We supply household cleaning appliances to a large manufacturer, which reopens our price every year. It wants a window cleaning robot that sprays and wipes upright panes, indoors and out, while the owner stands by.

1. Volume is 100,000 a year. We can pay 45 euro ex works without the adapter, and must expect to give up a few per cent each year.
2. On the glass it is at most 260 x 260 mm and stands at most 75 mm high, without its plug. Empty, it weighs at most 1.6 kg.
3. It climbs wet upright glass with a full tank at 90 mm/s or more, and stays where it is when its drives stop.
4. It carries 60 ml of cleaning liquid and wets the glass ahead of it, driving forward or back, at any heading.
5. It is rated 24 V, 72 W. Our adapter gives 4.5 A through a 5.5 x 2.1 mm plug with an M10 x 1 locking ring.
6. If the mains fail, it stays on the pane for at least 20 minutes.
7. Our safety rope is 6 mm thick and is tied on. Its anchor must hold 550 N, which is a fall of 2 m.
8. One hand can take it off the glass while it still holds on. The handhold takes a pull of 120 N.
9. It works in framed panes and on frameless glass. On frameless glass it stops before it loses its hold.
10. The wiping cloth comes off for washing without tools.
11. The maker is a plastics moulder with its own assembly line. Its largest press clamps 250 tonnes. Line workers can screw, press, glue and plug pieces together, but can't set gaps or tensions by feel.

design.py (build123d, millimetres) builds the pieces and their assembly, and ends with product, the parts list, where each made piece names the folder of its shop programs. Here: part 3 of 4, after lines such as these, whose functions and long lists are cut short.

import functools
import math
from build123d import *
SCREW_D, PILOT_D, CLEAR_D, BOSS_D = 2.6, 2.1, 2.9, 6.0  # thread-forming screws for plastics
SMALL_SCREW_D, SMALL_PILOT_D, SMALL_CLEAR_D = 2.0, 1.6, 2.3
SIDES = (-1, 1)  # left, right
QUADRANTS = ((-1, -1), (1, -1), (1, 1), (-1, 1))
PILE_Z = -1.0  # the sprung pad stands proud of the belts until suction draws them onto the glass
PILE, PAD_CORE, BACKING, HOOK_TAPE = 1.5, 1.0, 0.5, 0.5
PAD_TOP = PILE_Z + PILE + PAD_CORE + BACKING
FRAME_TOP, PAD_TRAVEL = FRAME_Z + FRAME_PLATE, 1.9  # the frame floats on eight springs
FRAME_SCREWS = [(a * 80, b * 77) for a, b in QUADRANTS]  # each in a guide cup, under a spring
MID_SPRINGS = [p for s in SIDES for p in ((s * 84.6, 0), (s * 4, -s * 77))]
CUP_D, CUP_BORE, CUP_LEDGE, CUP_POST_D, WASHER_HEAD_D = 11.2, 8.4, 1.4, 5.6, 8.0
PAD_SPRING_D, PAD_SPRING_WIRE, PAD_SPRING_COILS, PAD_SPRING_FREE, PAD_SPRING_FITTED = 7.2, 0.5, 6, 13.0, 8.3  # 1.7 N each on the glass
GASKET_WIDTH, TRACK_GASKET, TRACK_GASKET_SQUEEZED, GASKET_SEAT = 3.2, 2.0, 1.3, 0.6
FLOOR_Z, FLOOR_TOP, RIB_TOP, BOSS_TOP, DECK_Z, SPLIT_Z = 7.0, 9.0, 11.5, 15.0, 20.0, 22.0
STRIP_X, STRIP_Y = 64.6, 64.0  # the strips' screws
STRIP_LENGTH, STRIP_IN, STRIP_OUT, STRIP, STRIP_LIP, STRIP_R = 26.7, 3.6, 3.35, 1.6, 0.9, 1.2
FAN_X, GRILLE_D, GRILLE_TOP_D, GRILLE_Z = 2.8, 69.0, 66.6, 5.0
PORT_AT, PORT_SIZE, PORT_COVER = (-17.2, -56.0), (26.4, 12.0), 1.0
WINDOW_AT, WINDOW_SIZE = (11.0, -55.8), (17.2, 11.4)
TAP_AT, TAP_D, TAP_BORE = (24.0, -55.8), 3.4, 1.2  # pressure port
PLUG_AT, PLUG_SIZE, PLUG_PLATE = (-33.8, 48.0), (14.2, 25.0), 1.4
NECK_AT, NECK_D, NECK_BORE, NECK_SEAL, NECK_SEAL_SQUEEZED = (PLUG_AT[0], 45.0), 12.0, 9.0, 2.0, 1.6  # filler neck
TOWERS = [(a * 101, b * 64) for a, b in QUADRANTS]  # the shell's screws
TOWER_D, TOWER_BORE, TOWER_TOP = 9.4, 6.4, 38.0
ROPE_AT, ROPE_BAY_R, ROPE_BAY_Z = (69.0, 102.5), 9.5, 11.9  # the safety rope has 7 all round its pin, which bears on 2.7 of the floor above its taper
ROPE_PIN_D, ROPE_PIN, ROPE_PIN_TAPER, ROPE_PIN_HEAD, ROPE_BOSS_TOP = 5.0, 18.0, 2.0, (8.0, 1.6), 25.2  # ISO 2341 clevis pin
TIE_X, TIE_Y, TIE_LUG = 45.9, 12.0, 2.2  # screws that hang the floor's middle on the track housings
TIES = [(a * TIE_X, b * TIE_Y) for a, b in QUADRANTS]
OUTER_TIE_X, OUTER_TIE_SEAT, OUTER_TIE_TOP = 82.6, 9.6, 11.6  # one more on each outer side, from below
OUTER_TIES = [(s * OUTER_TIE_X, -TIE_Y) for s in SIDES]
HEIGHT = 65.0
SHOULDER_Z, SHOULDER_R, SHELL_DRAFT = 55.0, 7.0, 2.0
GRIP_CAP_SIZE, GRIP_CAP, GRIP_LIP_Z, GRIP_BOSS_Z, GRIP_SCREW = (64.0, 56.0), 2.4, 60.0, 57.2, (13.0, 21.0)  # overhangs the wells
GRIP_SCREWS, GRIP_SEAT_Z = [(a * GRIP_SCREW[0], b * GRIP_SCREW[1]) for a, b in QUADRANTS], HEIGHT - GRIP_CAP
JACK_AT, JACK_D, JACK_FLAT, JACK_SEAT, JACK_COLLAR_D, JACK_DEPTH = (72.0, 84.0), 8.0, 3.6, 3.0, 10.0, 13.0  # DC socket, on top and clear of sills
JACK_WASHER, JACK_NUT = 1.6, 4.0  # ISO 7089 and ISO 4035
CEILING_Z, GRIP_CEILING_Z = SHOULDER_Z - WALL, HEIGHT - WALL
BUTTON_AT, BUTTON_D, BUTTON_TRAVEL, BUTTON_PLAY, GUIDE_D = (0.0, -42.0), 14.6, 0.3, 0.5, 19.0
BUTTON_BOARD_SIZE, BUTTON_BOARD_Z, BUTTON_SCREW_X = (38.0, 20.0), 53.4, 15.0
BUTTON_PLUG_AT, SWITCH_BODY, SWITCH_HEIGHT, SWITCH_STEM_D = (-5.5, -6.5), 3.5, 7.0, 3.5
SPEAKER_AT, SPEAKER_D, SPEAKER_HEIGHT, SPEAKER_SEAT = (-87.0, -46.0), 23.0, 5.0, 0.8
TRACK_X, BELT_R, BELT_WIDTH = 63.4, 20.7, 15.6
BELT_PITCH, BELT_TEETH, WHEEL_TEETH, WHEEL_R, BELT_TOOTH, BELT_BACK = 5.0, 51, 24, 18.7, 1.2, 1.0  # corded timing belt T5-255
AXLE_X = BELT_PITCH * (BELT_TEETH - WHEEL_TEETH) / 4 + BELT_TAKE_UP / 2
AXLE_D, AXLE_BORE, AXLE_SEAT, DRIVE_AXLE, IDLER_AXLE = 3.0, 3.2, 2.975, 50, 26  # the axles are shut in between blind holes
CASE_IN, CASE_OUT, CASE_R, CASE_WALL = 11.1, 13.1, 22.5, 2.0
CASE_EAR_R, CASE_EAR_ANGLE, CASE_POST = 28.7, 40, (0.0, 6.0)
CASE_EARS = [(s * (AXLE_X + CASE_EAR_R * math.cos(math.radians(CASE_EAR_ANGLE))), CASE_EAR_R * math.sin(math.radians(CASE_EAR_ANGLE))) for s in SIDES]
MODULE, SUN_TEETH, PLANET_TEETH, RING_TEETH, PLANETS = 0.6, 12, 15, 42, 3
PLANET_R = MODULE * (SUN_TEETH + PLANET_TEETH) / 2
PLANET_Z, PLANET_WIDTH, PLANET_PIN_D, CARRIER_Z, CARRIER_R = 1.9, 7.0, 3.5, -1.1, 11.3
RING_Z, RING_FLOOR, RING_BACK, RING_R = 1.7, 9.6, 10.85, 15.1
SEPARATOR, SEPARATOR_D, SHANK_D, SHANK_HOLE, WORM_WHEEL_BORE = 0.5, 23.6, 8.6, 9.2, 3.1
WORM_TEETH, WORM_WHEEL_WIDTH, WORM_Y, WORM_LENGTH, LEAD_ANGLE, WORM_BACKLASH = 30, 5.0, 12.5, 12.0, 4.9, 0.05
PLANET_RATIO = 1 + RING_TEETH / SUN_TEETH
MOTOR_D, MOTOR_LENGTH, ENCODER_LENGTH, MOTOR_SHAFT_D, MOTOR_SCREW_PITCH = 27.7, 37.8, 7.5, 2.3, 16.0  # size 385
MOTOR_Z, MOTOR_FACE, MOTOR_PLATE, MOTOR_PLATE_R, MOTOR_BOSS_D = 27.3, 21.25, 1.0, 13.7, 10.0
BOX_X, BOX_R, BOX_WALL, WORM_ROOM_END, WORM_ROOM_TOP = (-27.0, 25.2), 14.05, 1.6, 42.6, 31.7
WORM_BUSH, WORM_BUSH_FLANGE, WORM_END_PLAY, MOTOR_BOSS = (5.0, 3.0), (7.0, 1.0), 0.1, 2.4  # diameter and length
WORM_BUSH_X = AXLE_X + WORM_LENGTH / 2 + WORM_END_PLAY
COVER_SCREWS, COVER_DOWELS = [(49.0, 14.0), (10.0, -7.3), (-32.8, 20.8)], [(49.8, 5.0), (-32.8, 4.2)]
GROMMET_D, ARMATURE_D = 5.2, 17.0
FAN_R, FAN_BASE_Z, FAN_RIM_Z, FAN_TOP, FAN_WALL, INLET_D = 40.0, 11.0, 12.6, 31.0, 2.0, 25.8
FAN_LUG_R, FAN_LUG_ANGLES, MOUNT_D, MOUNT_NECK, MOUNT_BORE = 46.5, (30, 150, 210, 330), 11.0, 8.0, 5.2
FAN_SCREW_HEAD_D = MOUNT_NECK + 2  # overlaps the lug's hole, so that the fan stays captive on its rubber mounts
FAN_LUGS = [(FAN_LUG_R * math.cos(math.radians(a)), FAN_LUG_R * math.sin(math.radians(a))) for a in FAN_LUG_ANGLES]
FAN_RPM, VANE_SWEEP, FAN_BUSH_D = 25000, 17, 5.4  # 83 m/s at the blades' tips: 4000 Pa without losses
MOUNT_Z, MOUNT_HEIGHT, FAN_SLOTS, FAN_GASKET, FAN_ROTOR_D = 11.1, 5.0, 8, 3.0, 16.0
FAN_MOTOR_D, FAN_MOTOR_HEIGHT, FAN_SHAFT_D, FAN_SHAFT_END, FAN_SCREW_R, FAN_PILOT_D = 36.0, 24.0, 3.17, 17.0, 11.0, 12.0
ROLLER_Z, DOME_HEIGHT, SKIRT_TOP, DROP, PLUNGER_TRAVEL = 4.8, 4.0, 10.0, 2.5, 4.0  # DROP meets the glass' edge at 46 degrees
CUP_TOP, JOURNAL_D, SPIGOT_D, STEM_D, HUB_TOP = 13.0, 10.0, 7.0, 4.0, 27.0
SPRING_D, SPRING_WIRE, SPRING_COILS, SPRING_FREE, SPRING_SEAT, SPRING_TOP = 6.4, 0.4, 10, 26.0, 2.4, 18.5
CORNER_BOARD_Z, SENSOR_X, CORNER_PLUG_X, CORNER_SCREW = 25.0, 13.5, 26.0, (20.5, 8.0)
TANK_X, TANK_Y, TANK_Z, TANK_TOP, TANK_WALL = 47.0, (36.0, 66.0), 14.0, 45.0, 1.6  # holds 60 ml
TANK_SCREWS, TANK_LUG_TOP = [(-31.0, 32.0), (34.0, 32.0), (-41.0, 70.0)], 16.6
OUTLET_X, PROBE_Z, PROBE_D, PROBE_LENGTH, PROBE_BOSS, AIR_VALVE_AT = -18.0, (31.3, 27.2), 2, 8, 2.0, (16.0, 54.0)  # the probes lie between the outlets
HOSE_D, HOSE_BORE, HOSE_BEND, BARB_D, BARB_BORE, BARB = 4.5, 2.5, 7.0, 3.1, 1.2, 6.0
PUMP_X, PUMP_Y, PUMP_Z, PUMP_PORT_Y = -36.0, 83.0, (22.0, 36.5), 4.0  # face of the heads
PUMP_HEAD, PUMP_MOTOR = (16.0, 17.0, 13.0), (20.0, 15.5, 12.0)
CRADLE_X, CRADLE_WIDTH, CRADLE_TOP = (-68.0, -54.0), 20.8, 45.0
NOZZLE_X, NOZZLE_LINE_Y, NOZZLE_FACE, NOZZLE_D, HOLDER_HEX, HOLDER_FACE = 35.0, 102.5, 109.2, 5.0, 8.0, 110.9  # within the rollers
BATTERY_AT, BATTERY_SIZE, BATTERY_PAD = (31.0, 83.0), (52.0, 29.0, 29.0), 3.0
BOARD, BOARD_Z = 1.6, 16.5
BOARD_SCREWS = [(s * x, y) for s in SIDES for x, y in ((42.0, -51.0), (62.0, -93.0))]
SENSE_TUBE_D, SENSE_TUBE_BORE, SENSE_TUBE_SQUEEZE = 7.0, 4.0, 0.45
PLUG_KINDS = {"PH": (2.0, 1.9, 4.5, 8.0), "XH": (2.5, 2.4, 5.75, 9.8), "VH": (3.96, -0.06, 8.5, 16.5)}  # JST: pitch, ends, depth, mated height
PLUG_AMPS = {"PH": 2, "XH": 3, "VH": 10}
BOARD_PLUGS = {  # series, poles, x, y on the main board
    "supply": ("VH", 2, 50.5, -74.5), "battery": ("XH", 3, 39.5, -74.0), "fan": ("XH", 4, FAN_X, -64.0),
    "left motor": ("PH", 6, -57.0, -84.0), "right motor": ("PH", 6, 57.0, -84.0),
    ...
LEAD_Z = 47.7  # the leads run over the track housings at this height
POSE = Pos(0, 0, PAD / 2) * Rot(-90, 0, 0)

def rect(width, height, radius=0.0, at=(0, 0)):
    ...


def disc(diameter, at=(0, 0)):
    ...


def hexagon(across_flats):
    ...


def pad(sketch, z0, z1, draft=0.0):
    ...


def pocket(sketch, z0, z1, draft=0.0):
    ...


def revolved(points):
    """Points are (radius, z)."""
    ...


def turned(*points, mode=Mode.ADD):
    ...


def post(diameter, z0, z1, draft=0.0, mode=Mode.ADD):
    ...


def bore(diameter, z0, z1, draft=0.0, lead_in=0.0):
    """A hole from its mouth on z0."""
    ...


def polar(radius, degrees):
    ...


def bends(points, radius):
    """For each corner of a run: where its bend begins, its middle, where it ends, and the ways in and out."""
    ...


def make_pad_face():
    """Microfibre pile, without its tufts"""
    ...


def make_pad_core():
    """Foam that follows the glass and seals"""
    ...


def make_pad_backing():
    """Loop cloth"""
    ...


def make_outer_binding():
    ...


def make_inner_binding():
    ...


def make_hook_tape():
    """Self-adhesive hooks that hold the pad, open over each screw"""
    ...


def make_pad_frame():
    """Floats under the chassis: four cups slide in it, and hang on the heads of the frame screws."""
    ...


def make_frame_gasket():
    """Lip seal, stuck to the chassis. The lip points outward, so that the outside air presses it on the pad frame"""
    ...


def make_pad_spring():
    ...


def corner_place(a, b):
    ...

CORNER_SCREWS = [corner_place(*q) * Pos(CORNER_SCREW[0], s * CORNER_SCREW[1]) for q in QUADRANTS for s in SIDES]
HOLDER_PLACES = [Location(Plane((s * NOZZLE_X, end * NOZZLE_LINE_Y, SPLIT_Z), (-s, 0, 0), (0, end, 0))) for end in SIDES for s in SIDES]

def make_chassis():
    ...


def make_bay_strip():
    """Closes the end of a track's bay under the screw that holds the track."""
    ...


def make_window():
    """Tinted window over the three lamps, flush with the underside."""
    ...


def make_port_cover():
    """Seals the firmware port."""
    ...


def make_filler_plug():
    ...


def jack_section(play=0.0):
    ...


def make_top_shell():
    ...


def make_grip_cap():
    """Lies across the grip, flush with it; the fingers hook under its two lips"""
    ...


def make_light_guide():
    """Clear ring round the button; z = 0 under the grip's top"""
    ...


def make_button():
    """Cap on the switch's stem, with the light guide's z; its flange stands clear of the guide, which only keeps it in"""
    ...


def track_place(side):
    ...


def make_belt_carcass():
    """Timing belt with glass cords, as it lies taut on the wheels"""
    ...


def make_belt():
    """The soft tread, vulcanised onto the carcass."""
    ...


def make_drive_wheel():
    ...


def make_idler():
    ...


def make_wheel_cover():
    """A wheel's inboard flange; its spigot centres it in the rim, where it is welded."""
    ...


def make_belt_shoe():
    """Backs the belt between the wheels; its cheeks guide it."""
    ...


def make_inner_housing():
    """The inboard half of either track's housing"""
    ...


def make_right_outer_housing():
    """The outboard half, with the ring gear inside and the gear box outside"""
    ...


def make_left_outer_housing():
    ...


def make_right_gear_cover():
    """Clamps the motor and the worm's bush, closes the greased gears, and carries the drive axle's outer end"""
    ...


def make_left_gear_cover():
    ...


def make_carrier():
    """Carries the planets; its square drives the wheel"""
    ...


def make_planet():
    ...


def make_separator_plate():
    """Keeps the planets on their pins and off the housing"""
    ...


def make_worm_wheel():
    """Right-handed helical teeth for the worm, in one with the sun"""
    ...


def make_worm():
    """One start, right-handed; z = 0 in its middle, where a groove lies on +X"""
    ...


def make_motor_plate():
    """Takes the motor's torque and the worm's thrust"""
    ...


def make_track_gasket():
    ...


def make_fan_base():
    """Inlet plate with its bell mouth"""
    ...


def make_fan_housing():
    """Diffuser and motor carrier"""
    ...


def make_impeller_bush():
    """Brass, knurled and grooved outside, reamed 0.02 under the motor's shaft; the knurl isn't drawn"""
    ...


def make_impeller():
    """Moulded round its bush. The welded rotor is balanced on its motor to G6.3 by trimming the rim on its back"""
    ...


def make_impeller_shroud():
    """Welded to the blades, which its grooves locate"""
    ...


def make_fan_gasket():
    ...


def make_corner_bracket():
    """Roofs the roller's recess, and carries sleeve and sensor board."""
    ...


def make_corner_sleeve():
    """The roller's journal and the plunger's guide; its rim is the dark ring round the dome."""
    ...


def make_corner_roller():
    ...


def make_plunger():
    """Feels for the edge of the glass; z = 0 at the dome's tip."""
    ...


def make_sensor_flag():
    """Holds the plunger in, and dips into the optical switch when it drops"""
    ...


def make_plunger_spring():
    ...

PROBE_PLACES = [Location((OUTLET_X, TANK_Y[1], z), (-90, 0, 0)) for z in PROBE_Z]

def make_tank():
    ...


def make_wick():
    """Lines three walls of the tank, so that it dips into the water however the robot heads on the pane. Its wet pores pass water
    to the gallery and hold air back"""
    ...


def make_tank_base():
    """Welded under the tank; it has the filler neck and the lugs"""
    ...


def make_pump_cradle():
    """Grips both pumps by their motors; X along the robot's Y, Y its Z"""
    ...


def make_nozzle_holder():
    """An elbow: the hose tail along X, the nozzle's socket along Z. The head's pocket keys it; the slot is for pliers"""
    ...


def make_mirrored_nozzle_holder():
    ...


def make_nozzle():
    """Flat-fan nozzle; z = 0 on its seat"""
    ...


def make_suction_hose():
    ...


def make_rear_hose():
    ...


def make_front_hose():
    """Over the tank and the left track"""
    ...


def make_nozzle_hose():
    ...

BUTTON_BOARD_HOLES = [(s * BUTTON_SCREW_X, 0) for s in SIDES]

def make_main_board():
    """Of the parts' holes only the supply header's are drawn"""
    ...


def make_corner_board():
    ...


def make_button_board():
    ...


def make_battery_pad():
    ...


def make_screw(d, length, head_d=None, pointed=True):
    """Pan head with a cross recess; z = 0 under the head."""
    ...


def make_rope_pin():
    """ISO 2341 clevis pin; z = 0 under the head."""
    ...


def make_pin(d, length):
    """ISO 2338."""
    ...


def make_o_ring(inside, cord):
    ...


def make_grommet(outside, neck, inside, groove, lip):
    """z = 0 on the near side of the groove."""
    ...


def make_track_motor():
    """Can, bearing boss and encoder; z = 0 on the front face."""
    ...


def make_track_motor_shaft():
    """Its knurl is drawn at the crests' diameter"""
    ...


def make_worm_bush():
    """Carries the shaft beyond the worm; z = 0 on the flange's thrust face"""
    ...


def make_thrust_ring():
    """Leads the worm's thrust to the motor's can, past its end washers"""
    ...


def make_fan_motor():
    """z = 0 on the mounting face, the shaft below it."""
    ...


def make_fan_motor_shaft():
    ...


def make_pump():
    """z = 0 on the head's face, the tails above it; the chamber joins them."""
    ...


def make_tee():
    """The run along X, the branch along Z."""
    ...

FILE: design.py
def make_air_valve():
    """Duckbill that lets air into the tank; z = 0 on the tank."""
    return revolved([(0, -TANK_WALL - 1.6), (0.7, -TANK_WALL), (0.7, 1), (2, 1), (2.6, 0), (1.6, 0), (1.6, -TANK_WALL), (2, -TANK_WALL), (1, -TANK_WALL - 2), (0, -TANK_WALL - 2)])


def make_sense_tube():
    """From the pressure port to the board, round the sensor; squeezed at both ends."""
    with BuildPart() as p:
        extrude(disc(SENSE_TUBE_D) - disc(SENSE_TUBE_BORE), BOARD_Z - FLOOR_TOP + 2 * SENSE_TUBE_SQUEEZE)
    return p.part


def make_battery():
    """Four 14500 cells and their protection board in a sleeve."""
    length, width, height = BATTERY_SIZE
    with BuildPart() as p:
        with BuildSketch(Plane.YZ), Locations((0, height / 2)):
            RectangleRounded(width, height, width / 4)
        extrude(amount=length / 2, both=True)
    return p.part

def make_speaker():
    """z = 0 on the rim, the magnet below it."""
    r = SPEAKER_D / 2
    return revolved([(0, -0.8), (r - 1.5, -0.4), (r - 1.5, 0), (r, 0), (r, -2.2), (6.5, -3), (6.5, -SPEAKER_HEIGHT), (0, -SPEAKER_HEIGHT)])


def make_jack():
    """5.5 x 2.1 socket; the plug's ring screws onto the M10 x 1 collar. z = 0 under the flange"""
    collar = JACK_COLLAR_D / 2
    with BuildPart() as p:
        turned((0, 0), (collar + 1.5, 0), (collar + 1.5, 1.5), (collar, 1.5), (collar, 6.5), (collar - 0.5, 7), (0, 7))
        pad(jack_section(), 0, -10)
        post(6.5, -10, -JACK_DEPTH)
        turned((1, 7), (2.85, 7), (2.85, -2), (1, -2), mode=Mode.SUBTRACT)
    return p.part


def make_jack_washer():
    with BuildPart() as p:
        extrude(disc(2 * JACK_D) - disc(JACK_D + 0.4), JACK_WASHER)
    return p.part


def make_jack_nut():
    with BuildPart() as p:
        extrude(hexagon(13) - disc(JACK_D), JACK_NUT)
    return p.part


def make_plug(series, poles):
    """A JST header and its keyed plug, as one piece without pins; z = 0 on the board"""
    pitch, ends, depth, height = PLUG_KINDS[series]
    length = poles * pitch + ends
    with BuildPart() as p:
        pad(rect(length, depth), 0, 0.75 * height)
        pad(rect(length - 1, depth - 1.2), 0.75 * height, height)
        pad(rect(length - 0.2, depth - 1.2), height - 0.8, height)
        pocket(rect(pitch * (poles - 1), 1, at=(0, depth / 2)), 0.3 * height, 0.75 * height)
    return p.part


def make_optical_switch():
    """ITR9608: its slot runs along X."""
    with BuildPart() as p:
        pad(rect(6, 13), 0, 10.5)
        pocket(rect(6, 5), 10.5, 2.5)
    return p.part


def make_switch_body():
    with BuildPart() as p:
        pad(rect(6, 6, 0.3), 0, SWITCH_BODY)
        bore(SWITCH_STEM_D + 0.1, SWITCH_BODY, 1)
    return p.part


def make_switch_stem():
    r = SWITCH_STEM_D / 2
    return revolved([(0, 1 + BUTTON_TRAVEL), (r, 1 + BUTTON_TRAVEL), (r, SWITCH_HEIGHT), (0, SWITCH_HEIGHT)])


# ================================================================ where things stand, in the robot's frame
UP, DOWN, FLIP = (0, 0, 1), (0, 0, -1), Rot(180, 0, 0)
TRACKS = [track_place(s) for s in SIDES]
DRIVE_AXES = [track_place(s) * Pos(s * AXLE_X, 0) for s in SIDES]
IDLER_AXES = [track_place(s) * Pos(-s * AXLE_X, 0) for s in SIDES]
PLANET_PLACES = [axis * Rot(0, 0, 360 * k / PLANETS) * Pos(PLANET_R, 0, PLANET_Z) for axis in DRIVE_AXES for k in range(PLANETS)]
MOTORS = [Location(Plane((s * (TRACK_X + MOTOR_Z), MOTOR_FACE, BELT_R + WORM_Y), (s, 0, 0), (0, 1, 0))) for s in SIDES]
WORMS = [Location(Plane((s * (TRACK_X + MOTOR_Z), AXLE_X, BELT_R + WORM_Y), UP, (0, 1, 0))) for s in SIDES]
CORNERS = [corner_place(*q) for q in QUADRANTS]
FAN = Pos(FAN_X, 0)
BUTTON_BOARD = Pos(*BUTTON_AT, BUTTON_BOARD_Z)
PUMPS = [Location(Plane((PUMP_X, PUMP_Y, z), (0, 1, 0), (1, 0, 0))) for z in PUMP_Z]
NOZZLES = [Location(Plane((s * NOZZLE_X, end * NOZZLE_FACE, SPLIT_Z), (-end, 0, 0), (0, end, 0))) for end in SIDES for s in SIDES]
TEES = [Pos(0, -NOZZLE_LINE_Y, SPLIT_Z), Pos(0, NOZZLE_LINE_Y, SPLIT_Z) * Rot(90, 0, 0)]
JACK = Pos(*JACK_AT, SHOULDER_Z)
HOLDERS = ["Nozzle holder-1", "Mirrored nozzle holder-1", "Mirrored nozzle holder-2", "Nozzle holder-2"]  # as HOLDER_PLACES
PAD_SPRINGS = [*(Pos(*p, FLOOR_Z + CUP_LEDGE) for p in FRAME_SCREWS), *(Pos(*p, FRAME_TOP) for p in MID_SPRINGS)]
PLUG_PLACES = {name: (series, poles, Pos(x, y, BOARD_Z + BOARD)) for name, (series, poles, x, y) in BOARD_PLUGS.items()}
PLUG_PLACES |= {f"sensor {k}": ("PH", 3, place * Pos(CORNER_PLUG_X, 0, CORNER_BOARD_Z + BOARD) * Rot(0, 0, 90)) for k, place in enumerate(CORNERS, 1)}
PLUG_PLACES["key"] = ("PH", 4, BUTTON_BOARD * Pos(BUTTON_PLUG_AT) * Rot(0, 180, 0))


def placed(piece, *places):
    return [POSE * place * piece for place in places or [Pos()]]


def plugs(series, poles):
    return placed(make_plug(series, poles), *(place for *kind, place in PLUG_PLACES.values() if kind == [series, poles]))


def plug_copy(name):
    series, poles, _ = PLUG_PLACES[name]
    return f"Plug {series}{poles}-{[n for n, (*kind, _) in PLUG_PLACES.items() if kind == [series, poles]].index(name) + 1}"


def plug_top(name):
    series, _, place = PLUG_PLACES[name]
    return tuple((place * Pos(0, 0, PLUG_KINDS[series][3])).position)


def at(point):
    """A point, or a place's origin, of the robot's frame as the product stands."""
    return [round(v, 3) for v in (POSE * (point if isinstance(point, Location) else Pos(point))).position]


def way(direction):
    return [round(v, 4) for v in Vector(at(direction)) - Vector(at((0, 0, 0)))]


def lead(diameter, colour, *points):
    """A cable through the corners of its run, bent at three diameters or more."""
    unit = lambda a, b: tuple((Vector(b) - Vector(a)).normalized())
    through = [(points[0], unit(*points[:2]))]
    for begin, _, end, way_in, way_out in bends(points, 3.2 * diameter):
        through += [(tuple(begin), tuple(way_in)), (tuple(end), tuple(way_out))]
    through.append((points[-1], unit(*points[-2:])))
    return {"d": diameter, "finish": f"{colour} plastic", "through": [["frame", at(p), way(d)] for p, d in through]}


def ribbon(diameter, colours, *points):
    """Single wires side by side."""
    colours = colours.split()
    return [lead(diameter, colour, *((x + (k - (len(colours) - 1) / 2) * 1.05 * diameter, y, z) for x, y, z in points)) for k, colour in enumerate(colours)]


def rise(name, z):
    """Out of a plug, to the height of its lead's run."""
    x, y, top = plug_top(name)
    return [(x, y, top), (x, y, z)]


def over_track(x):
    """Under the hooks on a track housing, toward the main board."""
    return [(x, 44, LEAD_Z), (x, -52, LEAD_Z)]


def motor_leads(side, hand):
    """A track motor's two wires and its encoder's four-core cable, through one grommet to one plug, pinned alike on both sides."""
    x, tail, z = side * (TRACK_X + MOTOR_Z), MOTOR_FACE - MOTOR_LENGTH - ENCODER_LENGTH, BELT_R + WORM_Y
    plug_x, plug_y, top = plug_top(f"{hand} motor")
    run = lambda lift, shift: [(x, tail, z + lift), (x, -48, z + lift), (plug_x + shift, plug_y, z + 2 * lift + 1), (plug_x + shift, plug_y, top)]
    return [*ribbon(1.2, "red black", *run(-0.6, 4)), lead(1.7, "grey", *run(0.7, -2))]


def copies(name, *numbers):
    return [f"{name}-{k}" for k in numbers]


def first(name, count, start=0):
    return copies(name, *range(start + 1, start + count + 1))


def put(what, source=None, travel=40):
    step = {"put": [what] if isinstance(what, str) else what}
    return step | {"from": way(source), "travel": travel} if source else step


def track_steps(k, side, hand):
    out, inward = (side, 0, 0), (-side, 0, 0)
    wheel = lambda name, cover: {"group": f"{hand} {name.lower()}", "steps": [put(f"{name}-{k}"), put(f"Wheel cover-{cover}", inward, 15)]}
    motor = {"group": f"{hand} motor", "steps": [
        put([f"Track motor-{k}", f"Track motor shaft-{k}"]), put(f"Motor plate-{k}", (0, 1, 0), 25),
        put(first("Motor screw", 2, 2 * k - 2), (0, 1, 0), 25),
        put(f"Thrust ring-{k}", (0, 1, 0), 25), put(f"Worm-{k}", (0, 1, 0), 20), put(f"Worm bush-{k}", (0, 1, 0), 10)]}
    return {"group": f"{hand} track", "steps": [
        put(f"Inner housing-{k}"), put([f"Drive axle-{k}", f"Idler axle-{k}"], out, 25),
        wheel("Drive wheel", k), put(f"@{hand} drive wheel", out, 55), wheel("Idler", k + 2), put(f"@{hand} idler", out, 30),
        put(f"Belt shoe-{k}", out, 30),
        {"group": f"{hand} belt", "steps": [put(f"Belt carcass-{k}"), put(f"Belt-{k}", out, 20)]},
        {"put": [f"@{hand} belt"], "in_place": "wound"},  # looped round shoe and wheels before these are spread and pushed on their axles
        put(f"Carrier-{k}", out, 50), put(first("Planet", PLANETS, PLANETS * (k - 1)), out), put(f"Separator plate-{k}", out),
        put(f"{hand.title()} outer housing-1", out, 50), put(first("Housing screw", 3, 3 * k - 3), inward, 30),
        put(f"Worm wheel-{k}", out), motor, put(f"@{hand} motor", out), put(f"Lead grommet-{k}", out, 20),
        put(f"{hand.title()} gear cover-1", out, 25), put(first("Cover screw", 3, 3 * k - 3), out, 25)]}


def corner_steps(k):
    board = {"group": f"corner board {k}", "steps": [put(f"Corner board-{k}"), put([f"Optical switch-{k}", plug_copy(f"sensor {k}")], UP, 15)]}
    return {"group": f"corner {k}", "steps": [
        put(f"Corner sleeve-{k}"), put(f"Corner roller-{k}", UP, 30), put(f"Corner bracket-{k}", UP, 15), put(f"Plunger spring-{k}", DOWN, 25),
        put(f"Plunger-{k}", DOWN), board, put(f"@corner board {k}", UP, 20), put(f"Sensor flag-{k}", UP, 20), put(f"Flag screw-{k}", UP, 20)]}


def spray_steps(line, end):
    steps = [put(f"Hose tee-{line}")]
    for k, side in zip((2 * line - 1, 2 * line), SIDES):
        steps += [put(f"Nozzle hose-{k}", (side, 0, 0), 10), put(HOLDERS[k - 1], (side, 0, 0), 10),
                  {"group": f"nozzle {k}", "steps": [put(f"Nozzle-{k}"), put(f"Nozzle seal-{k}", (0, -end, 0), 6)]}, put(f"@nozzle {k}", (0, end, 0), 10)]
    return {"group": f"spray line {line}", "steps": steps}


def track_joints(k, hand):
    hinge = lambda name, place, axis, on="frame": {"name": name, "type": "hinge", "on": on, "moves": name, "at": at(place), "axis": way(axis)}
    return [hinge(f"{hand} track", DRIVE_AXES[k - 1], (1, 0, 0)), hinge(f"{hand} idler", IDLER_AXES[k - 1], (1, 0, 0)),
            hinge(f"{hand} sun", DRIVE_AXES[k - 1] * Pos(0, 0, MOTOR_Z), (1, 0, 0)), hinge(f"{hand} worm", WORMS[k - 1], (0, 1, 0)),
            *(hinge(f"{hand} planet {n + 1}", PLANET_PLACES[PLANETS * (k - 1) + n], (1, 0, 0), f"{hand} track") for n in range(PLANETS))]


def track_couples(k, hand):
    planets = first("Planet", PLANETS, PLANETS * (k - 1))
    return [{"follows": f"{hand} sun", "drive": f"{hand} track", "ratio": PLANET_RATIO, "planet": True, "between": [f"Worm wheel-{k}", planets[0]]},
            {"follows": f"{hand} worm", "drive": f"{hand} sun", "ratio": WORM_TEETH, "between": [f"Worm-{k}", f"Worm wheel-{k}"]},
            {"follows": f"{hand} idler", "drive": f"{hand} track", "between": [f"Idler-{k}", f"Drive wheel-{k}"], "belt": f"Belt carcass-{k}"},
            *({"follows": f"{hand} planet {n}", "drive": f"{hand} track", "ratio": -RING_TEETH / PLANET_TEETH, "planet": True,
               "between": [planet, f"{hand.title()} outer housing-1"]} for n, planet in enumerate(planets, 1))]


def made(name, material, finish, **words):
    return {name: {"folder": name.lower().replace(" ", "_"), "material": material, "finish": finish, **words}}


def bought(name, article, material, finish, grams, **words):
    return {name: {"bought": article, "material": material, "finish": finish, "grams": grams, **words}}


def tapped(points, depth):
    return [{"male": False, "d": 2.5, "pitch": 0.45, "from": [x, y, 0], "to": [x, y, depth]} for x, y in points]


def forming(start, length):
    return [{"male": True, "d": SCREW_D, "pitch": -1.17, "from": [0, 0, -start], "to": [0, 0, -length]}]


if __name__ == "__main__":
    screw, long_screw, washer_screw = make_screw(SCREW_D, 8), make_screw(SCREW_D, 12), make_screw(SCREW_D, 7, WASHER_HEAD_D)
    assembly = Compound(children=[
        *placed(make_chassis()),  # Chassis
        *placed(make_top_shell()),  # Top shell
        *placed(screw, *(Pos(*p, TOWER_TOP - 2) * FLIP for p in TOWERS)),  # Shell screw
        *placed(make_grip_cap()),  # Grip cap
        *placed(screw, *(Pos(*p, GRIP_BOSS_Z - 2) * FLIP for p in GRIP_SCREWS)),  # Grip screw
        *placed(make_rope_pin(), Pos(*ROPE_AT, ROPE_BOSS_TOP)),  # Rope pin
        *placed(make_pad_frame()),  # Pad frame
        *placed(make_frame_gasket()),  # Frame gasket
        *placed(make_pad_spring(), *PAD_SPRINGS),  # Pad spring
        *placed(washer_screw, *(Pos(*p, FLOOR_Z) * FLIP for p in FRAME_SCREWS)),  # Frame screw
        *placed(make_hook_tape(), Pos(0, 0, PAD_TOP)),  # Hook tape
        *placed(make_pad_backing(), Pos(0, 0, PAD_TOP - BACKING)),  # Pad backing
        *placed(make_pad_core(), Pos(0, 0, PILE_Z + PILE)),  # Pad core
        *placed(make_pad_face(), Pos(0, 0, PILE_Z)),  # Pad face
        *placed(make_outer_binding()),  # Outer binding
        *placed(make_inner_binding()),  # Inner binding
        *placed(make_window(), Pos(*WINDOW_AT, FLOOR_Z)),  # Window
        *placed(make_port_cover(), Pos(*PORT_AT, FLOOR_Z)),  # Port cover
        *placed(make_filler_plug(), Pos(*PLUG_AT, FLOOR_Z)),  # Filler plug
        *placed(make_bay_strip(), *(Pos(a * STRIP_X, b * STRIP_Y, FLOOR_Z) * Rot(0, 0, 90 - 90 * b) for a, b in QUADRANTS)),  # Bay strip
        *placed(make_screw(SCREW_D, 10), *(Pos(a * STRIP_X, b * STRIP_Y, FLOOR_Z - STRIP) * FLIP for a, b in QUADRANTS)),  # Strip screw

        *placed(make_track_gasket(), *(Pos(s * TRACK_X, 0, FLOOR_TOP - GASKET_SEAT) for s in SIDES)),  # Track gasket
        *placed(make_inner_housing(), *TRACKS),  # Inner housing
        *placed(make_left_outer_housing(), TRACKS[0]),  # Left outer housing
        *placed(make_right_outer_housing(), TRACKS[1]),  # Right outer housing
        *placed(screw, *(track * Pos(*p, -2) * FLIP for track in TRACKS for p in (*CASE_EARS, CASE_POST))),  # Housing screw
        *placed(screw, *(Pos(*p, BOSS_TOP + TIE_LUG) for p in TIES), *(Pos(*p, OUTER_TIE_SEAT) * FLIP for p in OUTER_TIES)),  # Tie screw
        *placed(make_left_gear_cover(), TRACKS[0]),  # Left gear cover
        *placed(make_right_gear_cover(), TRACKS[1]),  # Right gear cover
        *placed(screw, *(track_place(s) * Pos(s * x, y, MOTOR_Z + 2) for s in SIDES for x, y in COVER_SCREWS)),  # Cover screw
        *placed(make_belt(), *(track * Rot(0, 90 - 90 * s, 0) for s, track in zip(SIDES, TRACKS))),  # Belt
        *placed(make_belt_carcass(), *(track * Rot(0, 90 - 90 * s, 0) for s, track in zip(SIDES, TRACKS))),  # Belt carcass
        *placed(make_belt_shoe(), *(track * Rot(0, 90, 0) for track in TRACKS)),  # Belt shoe
        *placed(make_drive_wheel(), *DRIVE_AXES),  # Drive wheel
        *placed(make_idler(), *(axis * Rot(0, 0, 180 / WHEEL_TEETH) for axis in IDLER_AXES)),  # Idler
        *placed(make_wheel_cover(), *DRIVE_AXES, *IDLER_AXES),  # Wheel cover
        *placed(make_pin(AXLE_D, DRIVE_AXLE), *(axis * Pos(0, 0, -CASE_OUT) for axis in DRIVE_AXES)),  # Drive axle
        *placed(make_pin(AXLE_D, IDLER_AXLE), *(axis * Pos(0, 0, -CASE_OUT) for axis in IDLER_AXES)),  # Idler axle
        *placed(make_carrier(), *DRIVE_AXES),  # Carrier
        *placed(make_planet(), *PLANET_PLACES),  # Planet
        *placed(make_separator_plate(), *(axis * Pos(0, 0, RING_FLOOR - SEPARATOR) for axis in DRIVE_AXES)),  # Separator plate
        *placed(make_worm_wheel(), *(axis * Pos(0, 0, MOTOR_Z) for axis in DRIVE_AXES)),  # Worm wheel
        *placed(make_worm(), *WORMS),  # Worm
        *placed(make_worm_bush(), *(motor * Pos(0, 0, WORM_BUSH_X - MOTOR_FACE) for motor in MOTORS)),  # Worm bush
        *placed(make_thrust_ring(), *(motor * Pos(0, 0, MOTOR_BOSS) for motor in MOTORS)),  # Thrust ring
        *placed(make_track_motor(), *MOTORS),  # Track motor
        *placed(make_track_motor_shaft(), *MOTORS),  # Track motor shaft
        *placed(make_motor_plate(), *MOTORS),  # Motor plate
        *placed(make_screw(2.5, 4, 5.0, pointed=False), *(motor * Pos(s * MOTOR_SCREW_PITCH / 2, 0, MOTOR_PLATE) for motor in MOTORS for s in SIDES)),  # Motor screw
        *placed(make_grommet(7.6, GROMMET_D, 3.2, BOX_WALL + 0.15, 1), *(Pos(0, BOX_X[0] - MOTOR_FACE) * motor * FLIP for motor in MOTORS)),  # Lead grommet

        *placed(make_fan_gasket(), FAN * Pos(0, 0, FLOOR_TOP)),  # Fan gasket
        *placed(make_fan_base(), FAN),  # Fan base
        *placed(make_fan_housing(), FAN),  # Fan housing
        *placed(make_impeller(), FAN),  # Impeller
        *placed(make_impeller_bush(), FAN),  # Impeller bush
        *placed(make_impeller_shroud(), FAN),  # Impeller shroud
        *placed(make_fan_motor(), FAN * Pos(0, 0, FAN_TOP)),  # Fan motor
        *placed(make_fan_motor_shaft(), FAN * Pos(0, 0, FAN_TOP)),  # Fan motor shaft
        *placed(make_screw(2.5, 6, 5.0, pointed=False), *(FAN * Pos(*polar(FAN_SCREW_R, a), FAN_TOP - FAN_WALL) * FLIP for a in (0, 120, 240))),  # Fan motor screw
        *placed(make_grommet(MOUNT_D, MOUNT_NECK, MOUNT_BORE + 0.1, 2, FAN_RIM_Z - MOUNT_Z), *(FAN * Pos(*p, FAN_RIM_Z) for p in FAN_LUGS)),  # Fan mount
        *placed(make_screw(SCREW_D, 7, FAN_SCREW_HEAD_D), *(FAN * Pos(*p, MOUNT_Z + MOUNT_HEIGHT - 0.3) for p in FAN_LUGS)),  # Fan screw

        *placed(make_corner_bracket(), *CORNERS),  # Corner bracket
        *placed(make_corner_sleeve(), *CORNERS),  # Corner sleeve
        *placed(make_corner_roller(), *CORNERS),  # Corner roller
        *placed(make_plunger(), *(c * Pos(0, 0, -DROP) for c in CORNERS)),  # Plunger
        *placed(make_plunger_spring(), *(c * Pos(0, 0, SPRING_SEAT - DROP) for c in CORNERS)),  # Plunger spring
        *placed(make_sensor_flag(), *CORNERS),  # Sensor flag
        *placed(make_screw(SMALL_SCREW_D, 6), *(c * Pos(0, 0, HUB_TOP + 1.6) for c in CORNERS)),  # Flag screw
        *placed(make_corner_board(), *(c * Pos(0, 0, CORNER_BOARD_Z) for c in CORNERS)),  # Corner board
        *placed(make_optical_switch(), *(c * Pos(SENSOR_X, 0, CORNER_BOARD_Z + BOARD) for c in CORNERS)),  # Optical switch
        *placed(long_screw, *(p * Pos(0, 0, CORNER_BOARD_Z + BOARD) for p in CORNER_SCREWS)),  # Corner screw

        *placed(make_tank()),  # Tank
        *placed(make_tank_base()),  # Tank base
        *placed(make_o_ring(NECK_D, NECK_SEAL), Pos(*NECK_AT, FLOOR_TOP + NECK_SEAL_SQUEEZED / 2)),  # Neck seal
        *placed(screw, *(Pos(*p, TANK_LUG_TOP) for p in TANK_SCREWS)),  # Tank screw
        *placed(make_pin(PROBE_D, PROBE_LENGTH), *(place * Pos(0, 0, -TANK_WALL - 0.2) for place in PROBE_PLACES)),  # Level probe
        *placed(make_wick()),  # Wick
        *placed(make_air_valve(), Pos(*AIR_VALVE_AT, TANK_TOP)),  # Air valve
        *placed(make_pump_cradle(), Location(Plane((CRADLE_X[0], PUMP_Y, 0), (0, 1, 0), (1, 0, 0)))),  # Pump cradle
        *placed(make_pump(), *PUMPS),  # Pump
        *placed(make_nozzle_holder(), *HOLDER_PLACES[::3]),  # Nozzle holder
        *placed(make_mirrored_nozzle_holder(), *HOLDER_PLACES[1:3]),  # Mirrored nozzle holder
        *placed(make_nozzle(), *NOZZLES),  # Nozzle
        *placed(make_o_ring(2.5, 1.5), *(nozzle * Pos(0, 0, -3.9) for nozzle in NOZZLES)),  # Nozzle seal
        *placed(make_tee(), *TEES),  # Hose tee
        *placed(make_suction_hose(), *(Pos(0, 0, z) for z in PUMP_Z)),  # Suction hose
        *placed(make_front_hose()),  # Front hose
        *placed(make_rear_hose()),  # Rear hose
        *placed(make_nozzle_hose(), *(Pos(0, end * NOZZLE_LINE_Y, SPLIT_Z) * Rot(0, 0, 90 - 90 * s) for end in SIDES for s in SIDES)),  # Nozzle hose

        *placed(make_main_board(), Pos(0, 0, BOARD_Z)),  # Main board
        *placed(screw, *(Pos(*p, BOARD_Z + BOARD) for p in BOARD_SCREWS)),  # Board screw
        *placed(make_sense_tube(), Pos(*TAP_AT, FLOOR_TOP - SENSE_TUBE_SQUEEZE)),  # Pressure tube
        *plugs("VH", 2),  # Plug VH2
        *plugs("XH", 2),  # Plug XH2
        *plugs("XH", 3),  # Plug XH3
        *plugs("XH", 4),  # Plug XH4
        *plugs("PH", 2),  # Plug PH2
        *plugs("PH", 3),  # Plug PH3
        *plugs("PH", 4),  # Plug PH4
        *plugs("PH", 6),  # Plug PH6
        *placed(make_battery(), Pos(*BATTERY_AT, RIB_TOP)),  # Battery
        *placed(make_battery_pad(), Pos(*BATTERY_AT, RIB_TOP + BATTERY_SIZE[2])),  # Battery pad
        *placed(make_jack(), JACK),  # DC socket
        *placed(make_jack_washer(), JACK * Pos(0, 0, -JACK_SEAT - JACK_WASHER)),  # Socket washer
        *placed(make_jack_nut(), JACK * Pos(0, 0, -JACK_SEAT - JACK_WASHER - JACK_NUT)),  # Socket nut
        *placed(make_speaker(), Pos(*SPEAKER_AT, CEILING_Z - SPEAKER_SEAT)),  # Speaker
        *placed(make_light_guide(), Pos(*BUTTON_AT, GRIP_CEILING_Z)),  # Light guide
        *placed(make_button(), Pos(*BUTTON_AT, GRIP_CEILING_Z)),  # Button
        *placed(make_button_board(), BUTTON_BOARD),  # Button board
        *placed(make_switch_body(), BUTTON_BOARD * Pos(0, 0, BOARD)),  # Key switch
        *placed(make_switch_stem(), BUTTON_BOARD * Pos(0, 0, BOARD)),  # Key switch stem
        *placed(screw, *(BUTTON_BOARD * Pos(p) * FLIP for p in BUTTON_BOARD_HOLES)),  # Button screw
    ])

    HANDS, FOUR = ((1, "left"), (2, "right")), (1, 2, 3, 4)
    GREY, BLACK, WHITE = "#c9cace plastic", "#0e0e10 plastic", "#f4f4f2 plastic"
    POM, HOSE = "acetal (POM)", "silicone hose 2.5 x 4.5"
    TRACK_MOTOR = "DC motor 385, 24 V 6 W, 7000 rpm, 8 mN m, sintered bushes, knurled shaft, Hall encoder"
    FAN_MOTOR = "brushless motor 3624 with speed-regulating driver and tacho, 12 to 24 V 55 W, 25000 rpm, two ball bearings"
    KEY_SWITCH = "tactile switch 6 x 6 x 7, 2.5 N, 12 V 50 mA"
    MOTOR_RPM, MOTOR_TORQUE, MOTOR_PEAK, GEAR_EFFICIENCY = 7000, 0.008, 0.019, 0.36  # N m; the bridges limit the current to 0.7 A
    RATIO = WORM_TEETH * PLANET_RATIO
    CLIMB = 720
    climbed = lambda degrees: round(math.radians(degrees) * BELT_R, 1)
    pump_tail = (PUMP_X - PUMP_HEAD[0] - PUMP_MOTOR[0] + 1.5, PUMP_Y - PUMP_MOTOR[1] / 2)
    probe_end = TANK_Y[1] - TANK_WALL + PROBE_LENGTH - 1.2
    hoses = [*first("Suction hose", 2), "Front hose-1", "Rear hose-1"]
    main_plugs = [plug_copy(name) for name in BOARD_PLUGS]

    product = {
        "name": "Tracked window cleaning robot with spray",
        "yearly": 100000,
        "pieces": {
            **made("Chassis", "ABS", GREY), **made("Top shell", "ABS", WHITE), **made("Pad frame", "ABS", GREY), **made("Bay strip", "ABS", "#c4c5ca plastic"),

            **made("Grip cap", "ABS", WHITE), **made("Pad spring", "stainless steel 304", "stainless steel"),
            **bought("Rope pin", "clevis pin ISO 2341 A, 5 x 18", "stainless steel 304", "stainless steel", 3.4),
            **made("Pad face", "fabric", "#96979c fabric"), **made("Pad core", "foam", "grey foam"), **made("Pad backing", "fabric", "light grey fabric"),
            **made("Hook tape", "fabric", "dark grey fabric"),
            **bought("Outer binding", "polyester binding tape 15 mm", "fabric", "#b6b8bc fabric", 4),
            **bought("Inner binding", "polyester binding tape 10 mm", "fabric", "#a6a8ad fabric", 2),
            **made("Frame gasket", "rubber EPDM", "black rubber"), **made("Track gasket", "foam", "black foam"),
            **made("Fan gasket", "foam", "black foam"), **made("Battery pad", "foam", "black foam"),
            **made("Window", "PC", "#141416 plastic"), **made("Port cover", "silicone", "#b0b3ba rubber"), **made("Filler plug", "silicone", "#46bbe7 rubber"),
            **made("Inner housing", "PA6-GF30", BLACK), **made("Left outer housing", "PA6-GF30", BLACK), **made("Right outer housing", "PA6-GF30", BLACK),
            **made("Left gear cover", "PA6-GF30", BLACK), **made("Right gear cover", "PA6-GF30", BLACK),
            **made("Belt", "silicone", "#657b91 rubber"), **made("Belt shoe", POM, "#4e4f54 plastic"),
            **bought("Belt carcass", "endless timing belt T5-255 with glass cords, slit to 15.6", "rubber CR", "black rubber", 8),
            **made("Drive wheel", POM, BLACK), **made("Idler", POM, BLACK), **made("Wheel cover", POM, BLACK),
            **made("Carrier", POM, WHITE), **made("Planet", "PA6", "#e8e2cc plastic"), **made("Worm wheel", POM, WHITE), **made("Worm", "brass C360", "brass"),
            **made("Separator plate", "stainless steel 304", "stainless steel"), **made("Motor plate", "galvanised steel DX51D", "zinc steel"),
            "Drive axle": {"bought": f"ISO2338 3x{DRIVE_AXLE}"}, "Idler axle": {"bought": f"ISO2338 3x{IDLER_AXLE}"},
            **bought("Track motor", TRACK_MOTOR, "steel", "zinc steel", 62, threads=tapped([(s * MOTOR_SCREW_PITCH / 2, 0) for s in SIDES], -5)),
            **bought("Track motor shaft", TRACK_MOTOR, "steel", "steel", 24),
            **bought("Worm bush", "oiled sintered flange bush 2.3 x 5 x 3", "sintered bronze", "bronze", 0.4),
            **bought("Thrust ring", "oiled sintered bush 2.5 x 5 x 4", "sintered bronze", "bronze", 0.4),
            **bought("Lead grommet", "rubber grommet 3.2 x 5.2", "rubber", "black rubber", 0.2),
            **made("Fan base", "PC-ABS", BLACK), **made("Fan housing", "PC-ABS", BLACK),
            **made("Impeller", "PA6-GF30", BLACK), **made("Impeller shroud", "PA6-GF30", BLACK),
            **bought("Impeller bush", "knurled brass moulding insert 3.15 x 5.4 x 9, reamed", "brass C360", "brass", 1.1),
            **bought("Fan motor", FAN_MOTOR, "aluminium A380", "aluminium", 100, threads=tapped([polar(FAN_SCREW_R, a) for a in (0, 120, 240)], 6)),
            **bought("Fan motor shaft", FAN_MOTOR, "stainless steel 420", "stainless steel", 26),
            **bought("Fan mount", "rubber mounting grommet 5.3 x 8 x 11", "rubber", "black rubber", 0.4),
            **made("Corner bracket", "ABS", "#b4b5bb plastic"), **made("Corner sleeve", "PA6", BLACK), **made("Corner roller", POM, "#bebfc4 plastic"),
            **made("Plunger", POM, "#d4d5d9 plastic"), **made("Sensor flag", POM, BLACK), **made("Plunger spring", "stainless steel 304", "stainless steel"),
            **made("Corner board", "FR4", "green"), **made("Main board", "FR4", "green"), **made("Button board", "FR4", "green"),
            **bought("Optical switch", "slotted optical switch ITR9608, 5 V 20 mA", "ABS", BLACK, 0.8),
            **made("Tank", "ABS", "#dfe6ea plastic"), **made("Tank base", "ABS", "#dfe6ea plastic"), **made("Pump cradle", "silicone", "dark grey rubber"),
            **made("Nozzle holder", POM, WHITE), **made("Mirrored nozzle holder", POM, WHITE), **made("Nozzle", POM, "#46bbe7 plastic"),
            **bought("Wick", "hydrophilic filter felt 1.5 x 28, 130 long, 30 um pores", "felt", "white felt", 1.2),
            "Neck seal": {"bought": "ORING 12x2", "material": "rubber EPDM"}, "Nozzle seal": {"bought": "ORING 2.5x1.5", "material": "rubber EPDM"},
            "Level probe": {"bought": f"ISO2338 {PROBE_D}x{PROBE_LENGTH}", "material": "stainless steel 316", "finish": "stainless steel"},
            **bought("Air valve", "silicone duckbill valve for a 3 mm hole", "silicone", "red rubber", 0.1),
            **bought("Pump", "micro diaphragm pump 030 with check valves, 5 V 1.5 W, 80 ml/min at 0.6 bar", "PP", WHITE, 15),
            **bought("Hose tee", "hose tee 2.5 mm", "PP", WHITE, 0.3),
            **bought("Suction hose", f"{HOSE}, 27 long", "silicone", "#d9e2e6 rubber", 0.4, tube=HOSE_D),
            **bought("Front hose", f"{HOSE}, 290 long", "silicone", "#d9e2e6 rubber", 3.6, tube=HOSE_D),
            **bought("Rear hose", f"{HOSE}, 45 long", "silicone", "#d9e2e6 rubber", 0.6, tube=HOSE_D),
            **bought("Nozzle hose", f"{HOSE}, 26 long", "silicone", "#d9e2e6 rubber", 0.3, tube=HOSE_D),
            **bought("Pressure tube", "silicone tube 4 x 7", "silicone", "#d9e2e6 rubber", 0.2),
            **{f"Plug {series}{poles}": {"bought": f"JST {series} header with plug, {poles} poles, {PLUG_AMPS[series]} A", "material": "PA6", "finish": WHITE, "grams": 0.2 * poles}
               for series, poles, _ in PLUG_PLACES.values()},
            **bought("Battery", "lithium-ion pack 4S 14500, 14.8 V 650 mAh, with protection board and thermistor", "PVC", "#2f6fc0 plastic", 80),
            **bought("DC socket", "screw-locking DC socket 5.5 x 2.1, 30 V 5 A, M10 x 1 collar", "brass C360", "nickel", 6,
                     threads=[{"male": True, "d": JACK_D, "pitch": 1, "from": [0, 0, -1], "to": [0, 0, -10]}]),
            "Socket washer": {"bought": "ISO7089 M8"}, "Socket nut": {"bought": "ISO4035 M8x1"},
            **bought("Speaker", "speaker 23 mm, 8 ohm 1 W", "steel", "zinc steel", 4),
            **made("Light guide", "PC", "clear"), **made("Button", "ABS", GREY),
            **bought("Key switch", KEY_SWITCH, "PA6", BLACK, 0.25), **bought("Key switch stem", KEY_SWITCH, "PA6", BLACK, 0.05),
            **{f"{name} screw": {"bought": "TAPPING 2.6x8"} for name in ("Shell", "Grip", "Housing", "Tie", "Cover", "Tank", "Board", "Button")},
            "Strip screw": {"bought": "TAPPING 2.6x10", "finish": "stainless steel"}, "Corner screw": {"bought": "TAPPING 2.6x12"}, "Flag screw": {"bought": "TAPPING 2x6"},
            "Motor screw": {"bought": "ISO7045 M2.5x4"}, "Fan motor screw": {"bought": "ISO7045 M2.5x6"},
            **bought("Frame screw", "washer-head thread-forming screw 2.6 x 7", "steel", "zinc steel", 0.7, threads=forming(0, 7)),
            **bought("Fan screw", f"washer-head thread-forming screw 2.6 x 7, head {FAN_SCREW_HEAD_D:g}", "steel", "zinc steel", 1.0, threads=forming(0, 7)),
        },
        "bodies": {
            "frame": ["Chassis-1"],
            **{f"{hand} track": [f"Drive wheel-{k}", f"Wheel cover-{k}", f"Carrier-{k}"] for k, hand in HANDS},
            **{f"{hand} idler": [f"Idler-{k}", f"Wheel cover-{k + 2}"] for k, hand in HANDS},
            **{f"{hand} sun": [f"Worm wheel-{k}"] for k, hand in HANDS},
            **{f"{hand} worm": [f"Worm-{k}", f"Track motor shaft-{k}"] for k, hand in HANDS},
            **{f"{hand} planet {n}": [f"Planet-{PLANETS * (k - 1) + n}"] for k, hand in HANDS for n in range(1, PLANETS + 1)},
            "pad": ["Pad frame-1", "Hook tape-1", "Pad backing-1", "Pad core-1", "Pad face-1", "Outer binding-1", "Inner binding-1"],
            "fan": ["Impeller-1", "Impeller bush-1", "Impeller shroud-1", "Fan motor shaft-1"],
            **{f"roller {k}": [f"Corner roller-{k}"] for k in FOUR},
            **{f"plunger {k}": [f"Plunger-{k}", f"Sensor flag-{k}", f"Flag screw-{k}"] for k in FOUR},
            "button": ["Button-1", "Key switch stem-1"],
        },
        "joins": [
            ["Window-1", "Chassis-1", "glue"], ["Fan gasket-1", "Chassis-1", "glue"], ["Port cover-1", "Chassis-1", "snap"], ["Filler plug-1", "Tank base-1", "press"],
            ["Frame gasket-1", "Chassis-1", "glue"],
            ["Hook tape-1", "Pad frame-1", "glue"], ["Pad backing-1", "Hook tape-1", "glue"],  # the pad is held by hook-and-loop, and peels off for washing
            ["Pad core-1", "Pad backing-1", "glue"], ["Pad face-1", "Pad core-1", "glue"],
            *([f"{edge} binding-1", layer, "sew"] for edge in ("Outer", "Inner") for layer in ("Pad face-1", "Pad backing-1")),
            *([f"{axle} axle-{k}", f"Inner housing-{k}", "press"] for k, _ in HANDS for axle in ("Drive", "Idler")),
            *([f"Wheel cover-{k}", f"Drive wheel-{k}", "weld"] for k, _ in HANDS), *([f"Wheel cover-{k + 2}", f"Idler-{k}", "weld"] for k, _ in HANDS),
            *([f"Worm-{k}", f"Track motor shaft-{k}", "press"] for k, _ in HANDS), *([f"Carrier-{k}", f"Drive wheel-{k}", "press"] for k, _ in HANDS),
            *([f"Belt-{k}", f"Belt carcass-{k}", "overmould"] for k, _ in HANDS),
            *([f"Motor screw-{n}", f"Track motor-{(n + 1) // 2}", "glue"] for n in FOUR),  # thread lock
            *([screw_copy, "Fan motor-1", "glue"] for screw_copy in first("Fan motor screw", 3)), ["Socket nut-1", "DC socket-1", "glue"],  # thread lock
            ["Impeller-1", "Impeller bush-1", "overmould"], ["Impeller bush-1", "Fan motor shaft-1", "press"],
            ["Impeller shroud-1", "Impeller-1", "weld"], ["Fan base-1", "Fan housing-1", "weld"],
            *([f"Corner sleeve-{k}", f"Corner bracket-{k}", "glue"] for k in FOUR),
            *([part, f"Corner board-{k}", "solder"] for k in FOUR for part in (f"Optical switch-{k}", plug_copy(f"sensor {k}"))),
            *([plug, "Main board-1", "solder"] for plug in main_plugs),  # only the header is soldered; its plug pulls out
            [plug_copy("key"), "Button board-1", "solder"], ["Key switch-1", "Button board-1", "solder"], ["Button-1", "Key switch stem-1", "press"],
            ["Light guide-1", "Top shell-1", "glue"], ["Speaker-1", "Top shell-1", "glue"], ["Battery pad-1", "Battery-1", "glue"],
            ["Tank-1", "Tank base-1", "weld"], ["Air valve-1", "Tank-1", "press"], *([probe, "Tank-1", "glue"] for probe in first("Level probe", 2)),
            *([pump, "Pump cradle-1", "press"] for pump in first("Pump", 2)),
            *([f"Nozzle-{k}", HOLDERS[k - 1], "press"] for k in FOUR),  # the O-ring's grip holds it; it pulls out with pliers
            *([f"Suction hose-{k}", end, "press"] for k in (1, 2) for end in ("Tank-1", f"Pump-{k}")),
            *(["Front hose-1", end, "press"] for end in ("Pump-2", "Hose tee-1")), *(["Rear hose-1", end, "press"] for end in ("Pump-1", "Hose tee-2")),
            *([f"Nozzle hose-{k}", end, "press"] for k in FOUR for end in (HOLDERS[k - 1], f"Hose tee-{(k + 1) // 2}")),
        ],
        "joints": [
            *(joint for k, hand in HANDS for joint in track_joints(k, hand)),
            {"name": "fan", "type": "hinge", "on": "frame", "moves": "fan", "at": at((FAN_X, 0, FAN_TOP)), "axis": way(UP)},
            *({"name": f"roller {k}", "type": "hinge", "on": "frame", "moves": f"roller {k}", "at": at(CORNERS[k - 1] * Pos(0, 0, CUP_TOP)), "axis": way(UP)} for k in FOUR),
            *({"name": f"plunger {k}", "type": "slide", "on": "frame", "moves": f"plunger {k}", "at": at(CORNERS[k - 1] * Pos(0, 0, SPRING_TOP)), "axis": way(UP),
               "range": [0, PLUNGER_TRAVEL]} for k in FOUR),
            {"name": "pad", "type": "slide", "on": "frame", "moves": "pad", "at": at((0, 0, FLOOR_Z)), "axis": way(UP), "range": [0, PAD_TRAVEL]},
            {"name": "button", "type": "slide", "on": "frame", "moves": "button", "at": at((*BUTTON_AT, HEIGHT)), "axis": way(DOWN), "range": [0, BUTTON_TRAVEL],
             "holds_by": ["Key switch-1", "Key switch stem-1"]},
        ],
        "stops": [
            *({"joint": f"plunger {k}", "at": 0, "between": [f"Sensor flag-{k}", f"Corner bracket-{k}"]} for k in FOUR),
            *({"joint": f"plunger {k}", "at": PLUNGER_TRAVEL, "between": [f"Plunger-{k}", f"Corner sleeve-{k}"]} for k in FOUR),
            {"joint": "pad", "at": 0, "between": ["Pad frame-1", "Frame screw-1"]}, {"joint": "pad", "at": PAD_TRAVEL, "between": ["Pad frame-1", "Chassis-1"]},
            {"joint": "button", "at": BUTTON_TRAVEL, "between": ["Key switch stem-1", "Key switch-1"]},
        ],
        "couples": [couple for k, hand in HANDS for couple in track_couples(k, hand)],
        "springs": [
            *({"copy": f"Plunger spring-{k}", "from": [f"plunger {k}", at(CORNERS[k - 1] * Pos(0, 0, SPRING_SEAT - DROP))],
               "to": ["frame", at(CORNERS[k - 1] * Pos(0, 0, SPRING_TOP))]} for k in FOUR),
            *({"copy": f"Pad spring-{k}", "from": ["pad", at(seat)], "to": ["frame", at(seat * Pos(0, 0, PAD_SPRING_FITTED))]} for k, seat in enumerate(PAD_SPRINGS, 1)),
        ],
        "bends": [["Frame gasket-1", "Pad frame-1"]],
        "drives": [
            *({"joint": f"{hand} track", "by": [f"Track motor-{k}", f"Track motor shaft-{k}"], "rated": round(MOTOR_TORQUE * RATIO * GEAR_EFFICIENCY, 2),
               "peak": round(MOTOR_PEAK * RATIO * GEAR_EFFICIENCY, 2), "speed": round(6 * MOTOR_RPM / RATIO)} for k, hand in HANDS),
            {"joint": "fan", "by": ["Fan motor-1", "Fan motor shaft-1"], "rated": 0.017, "peak": 0.032, "speed": 6 * FAN_RPM},
        ],
        "tools": [{"on": "Tank-1", "at": at((0, sum(TANK_Y) / 2, (TANK_Z + TANK_TOP) / 2)), "payload_kg": 0.06}],
        "stands": False,
        "rolls": {"along": way((0, -1, 0)), "wheels": []},
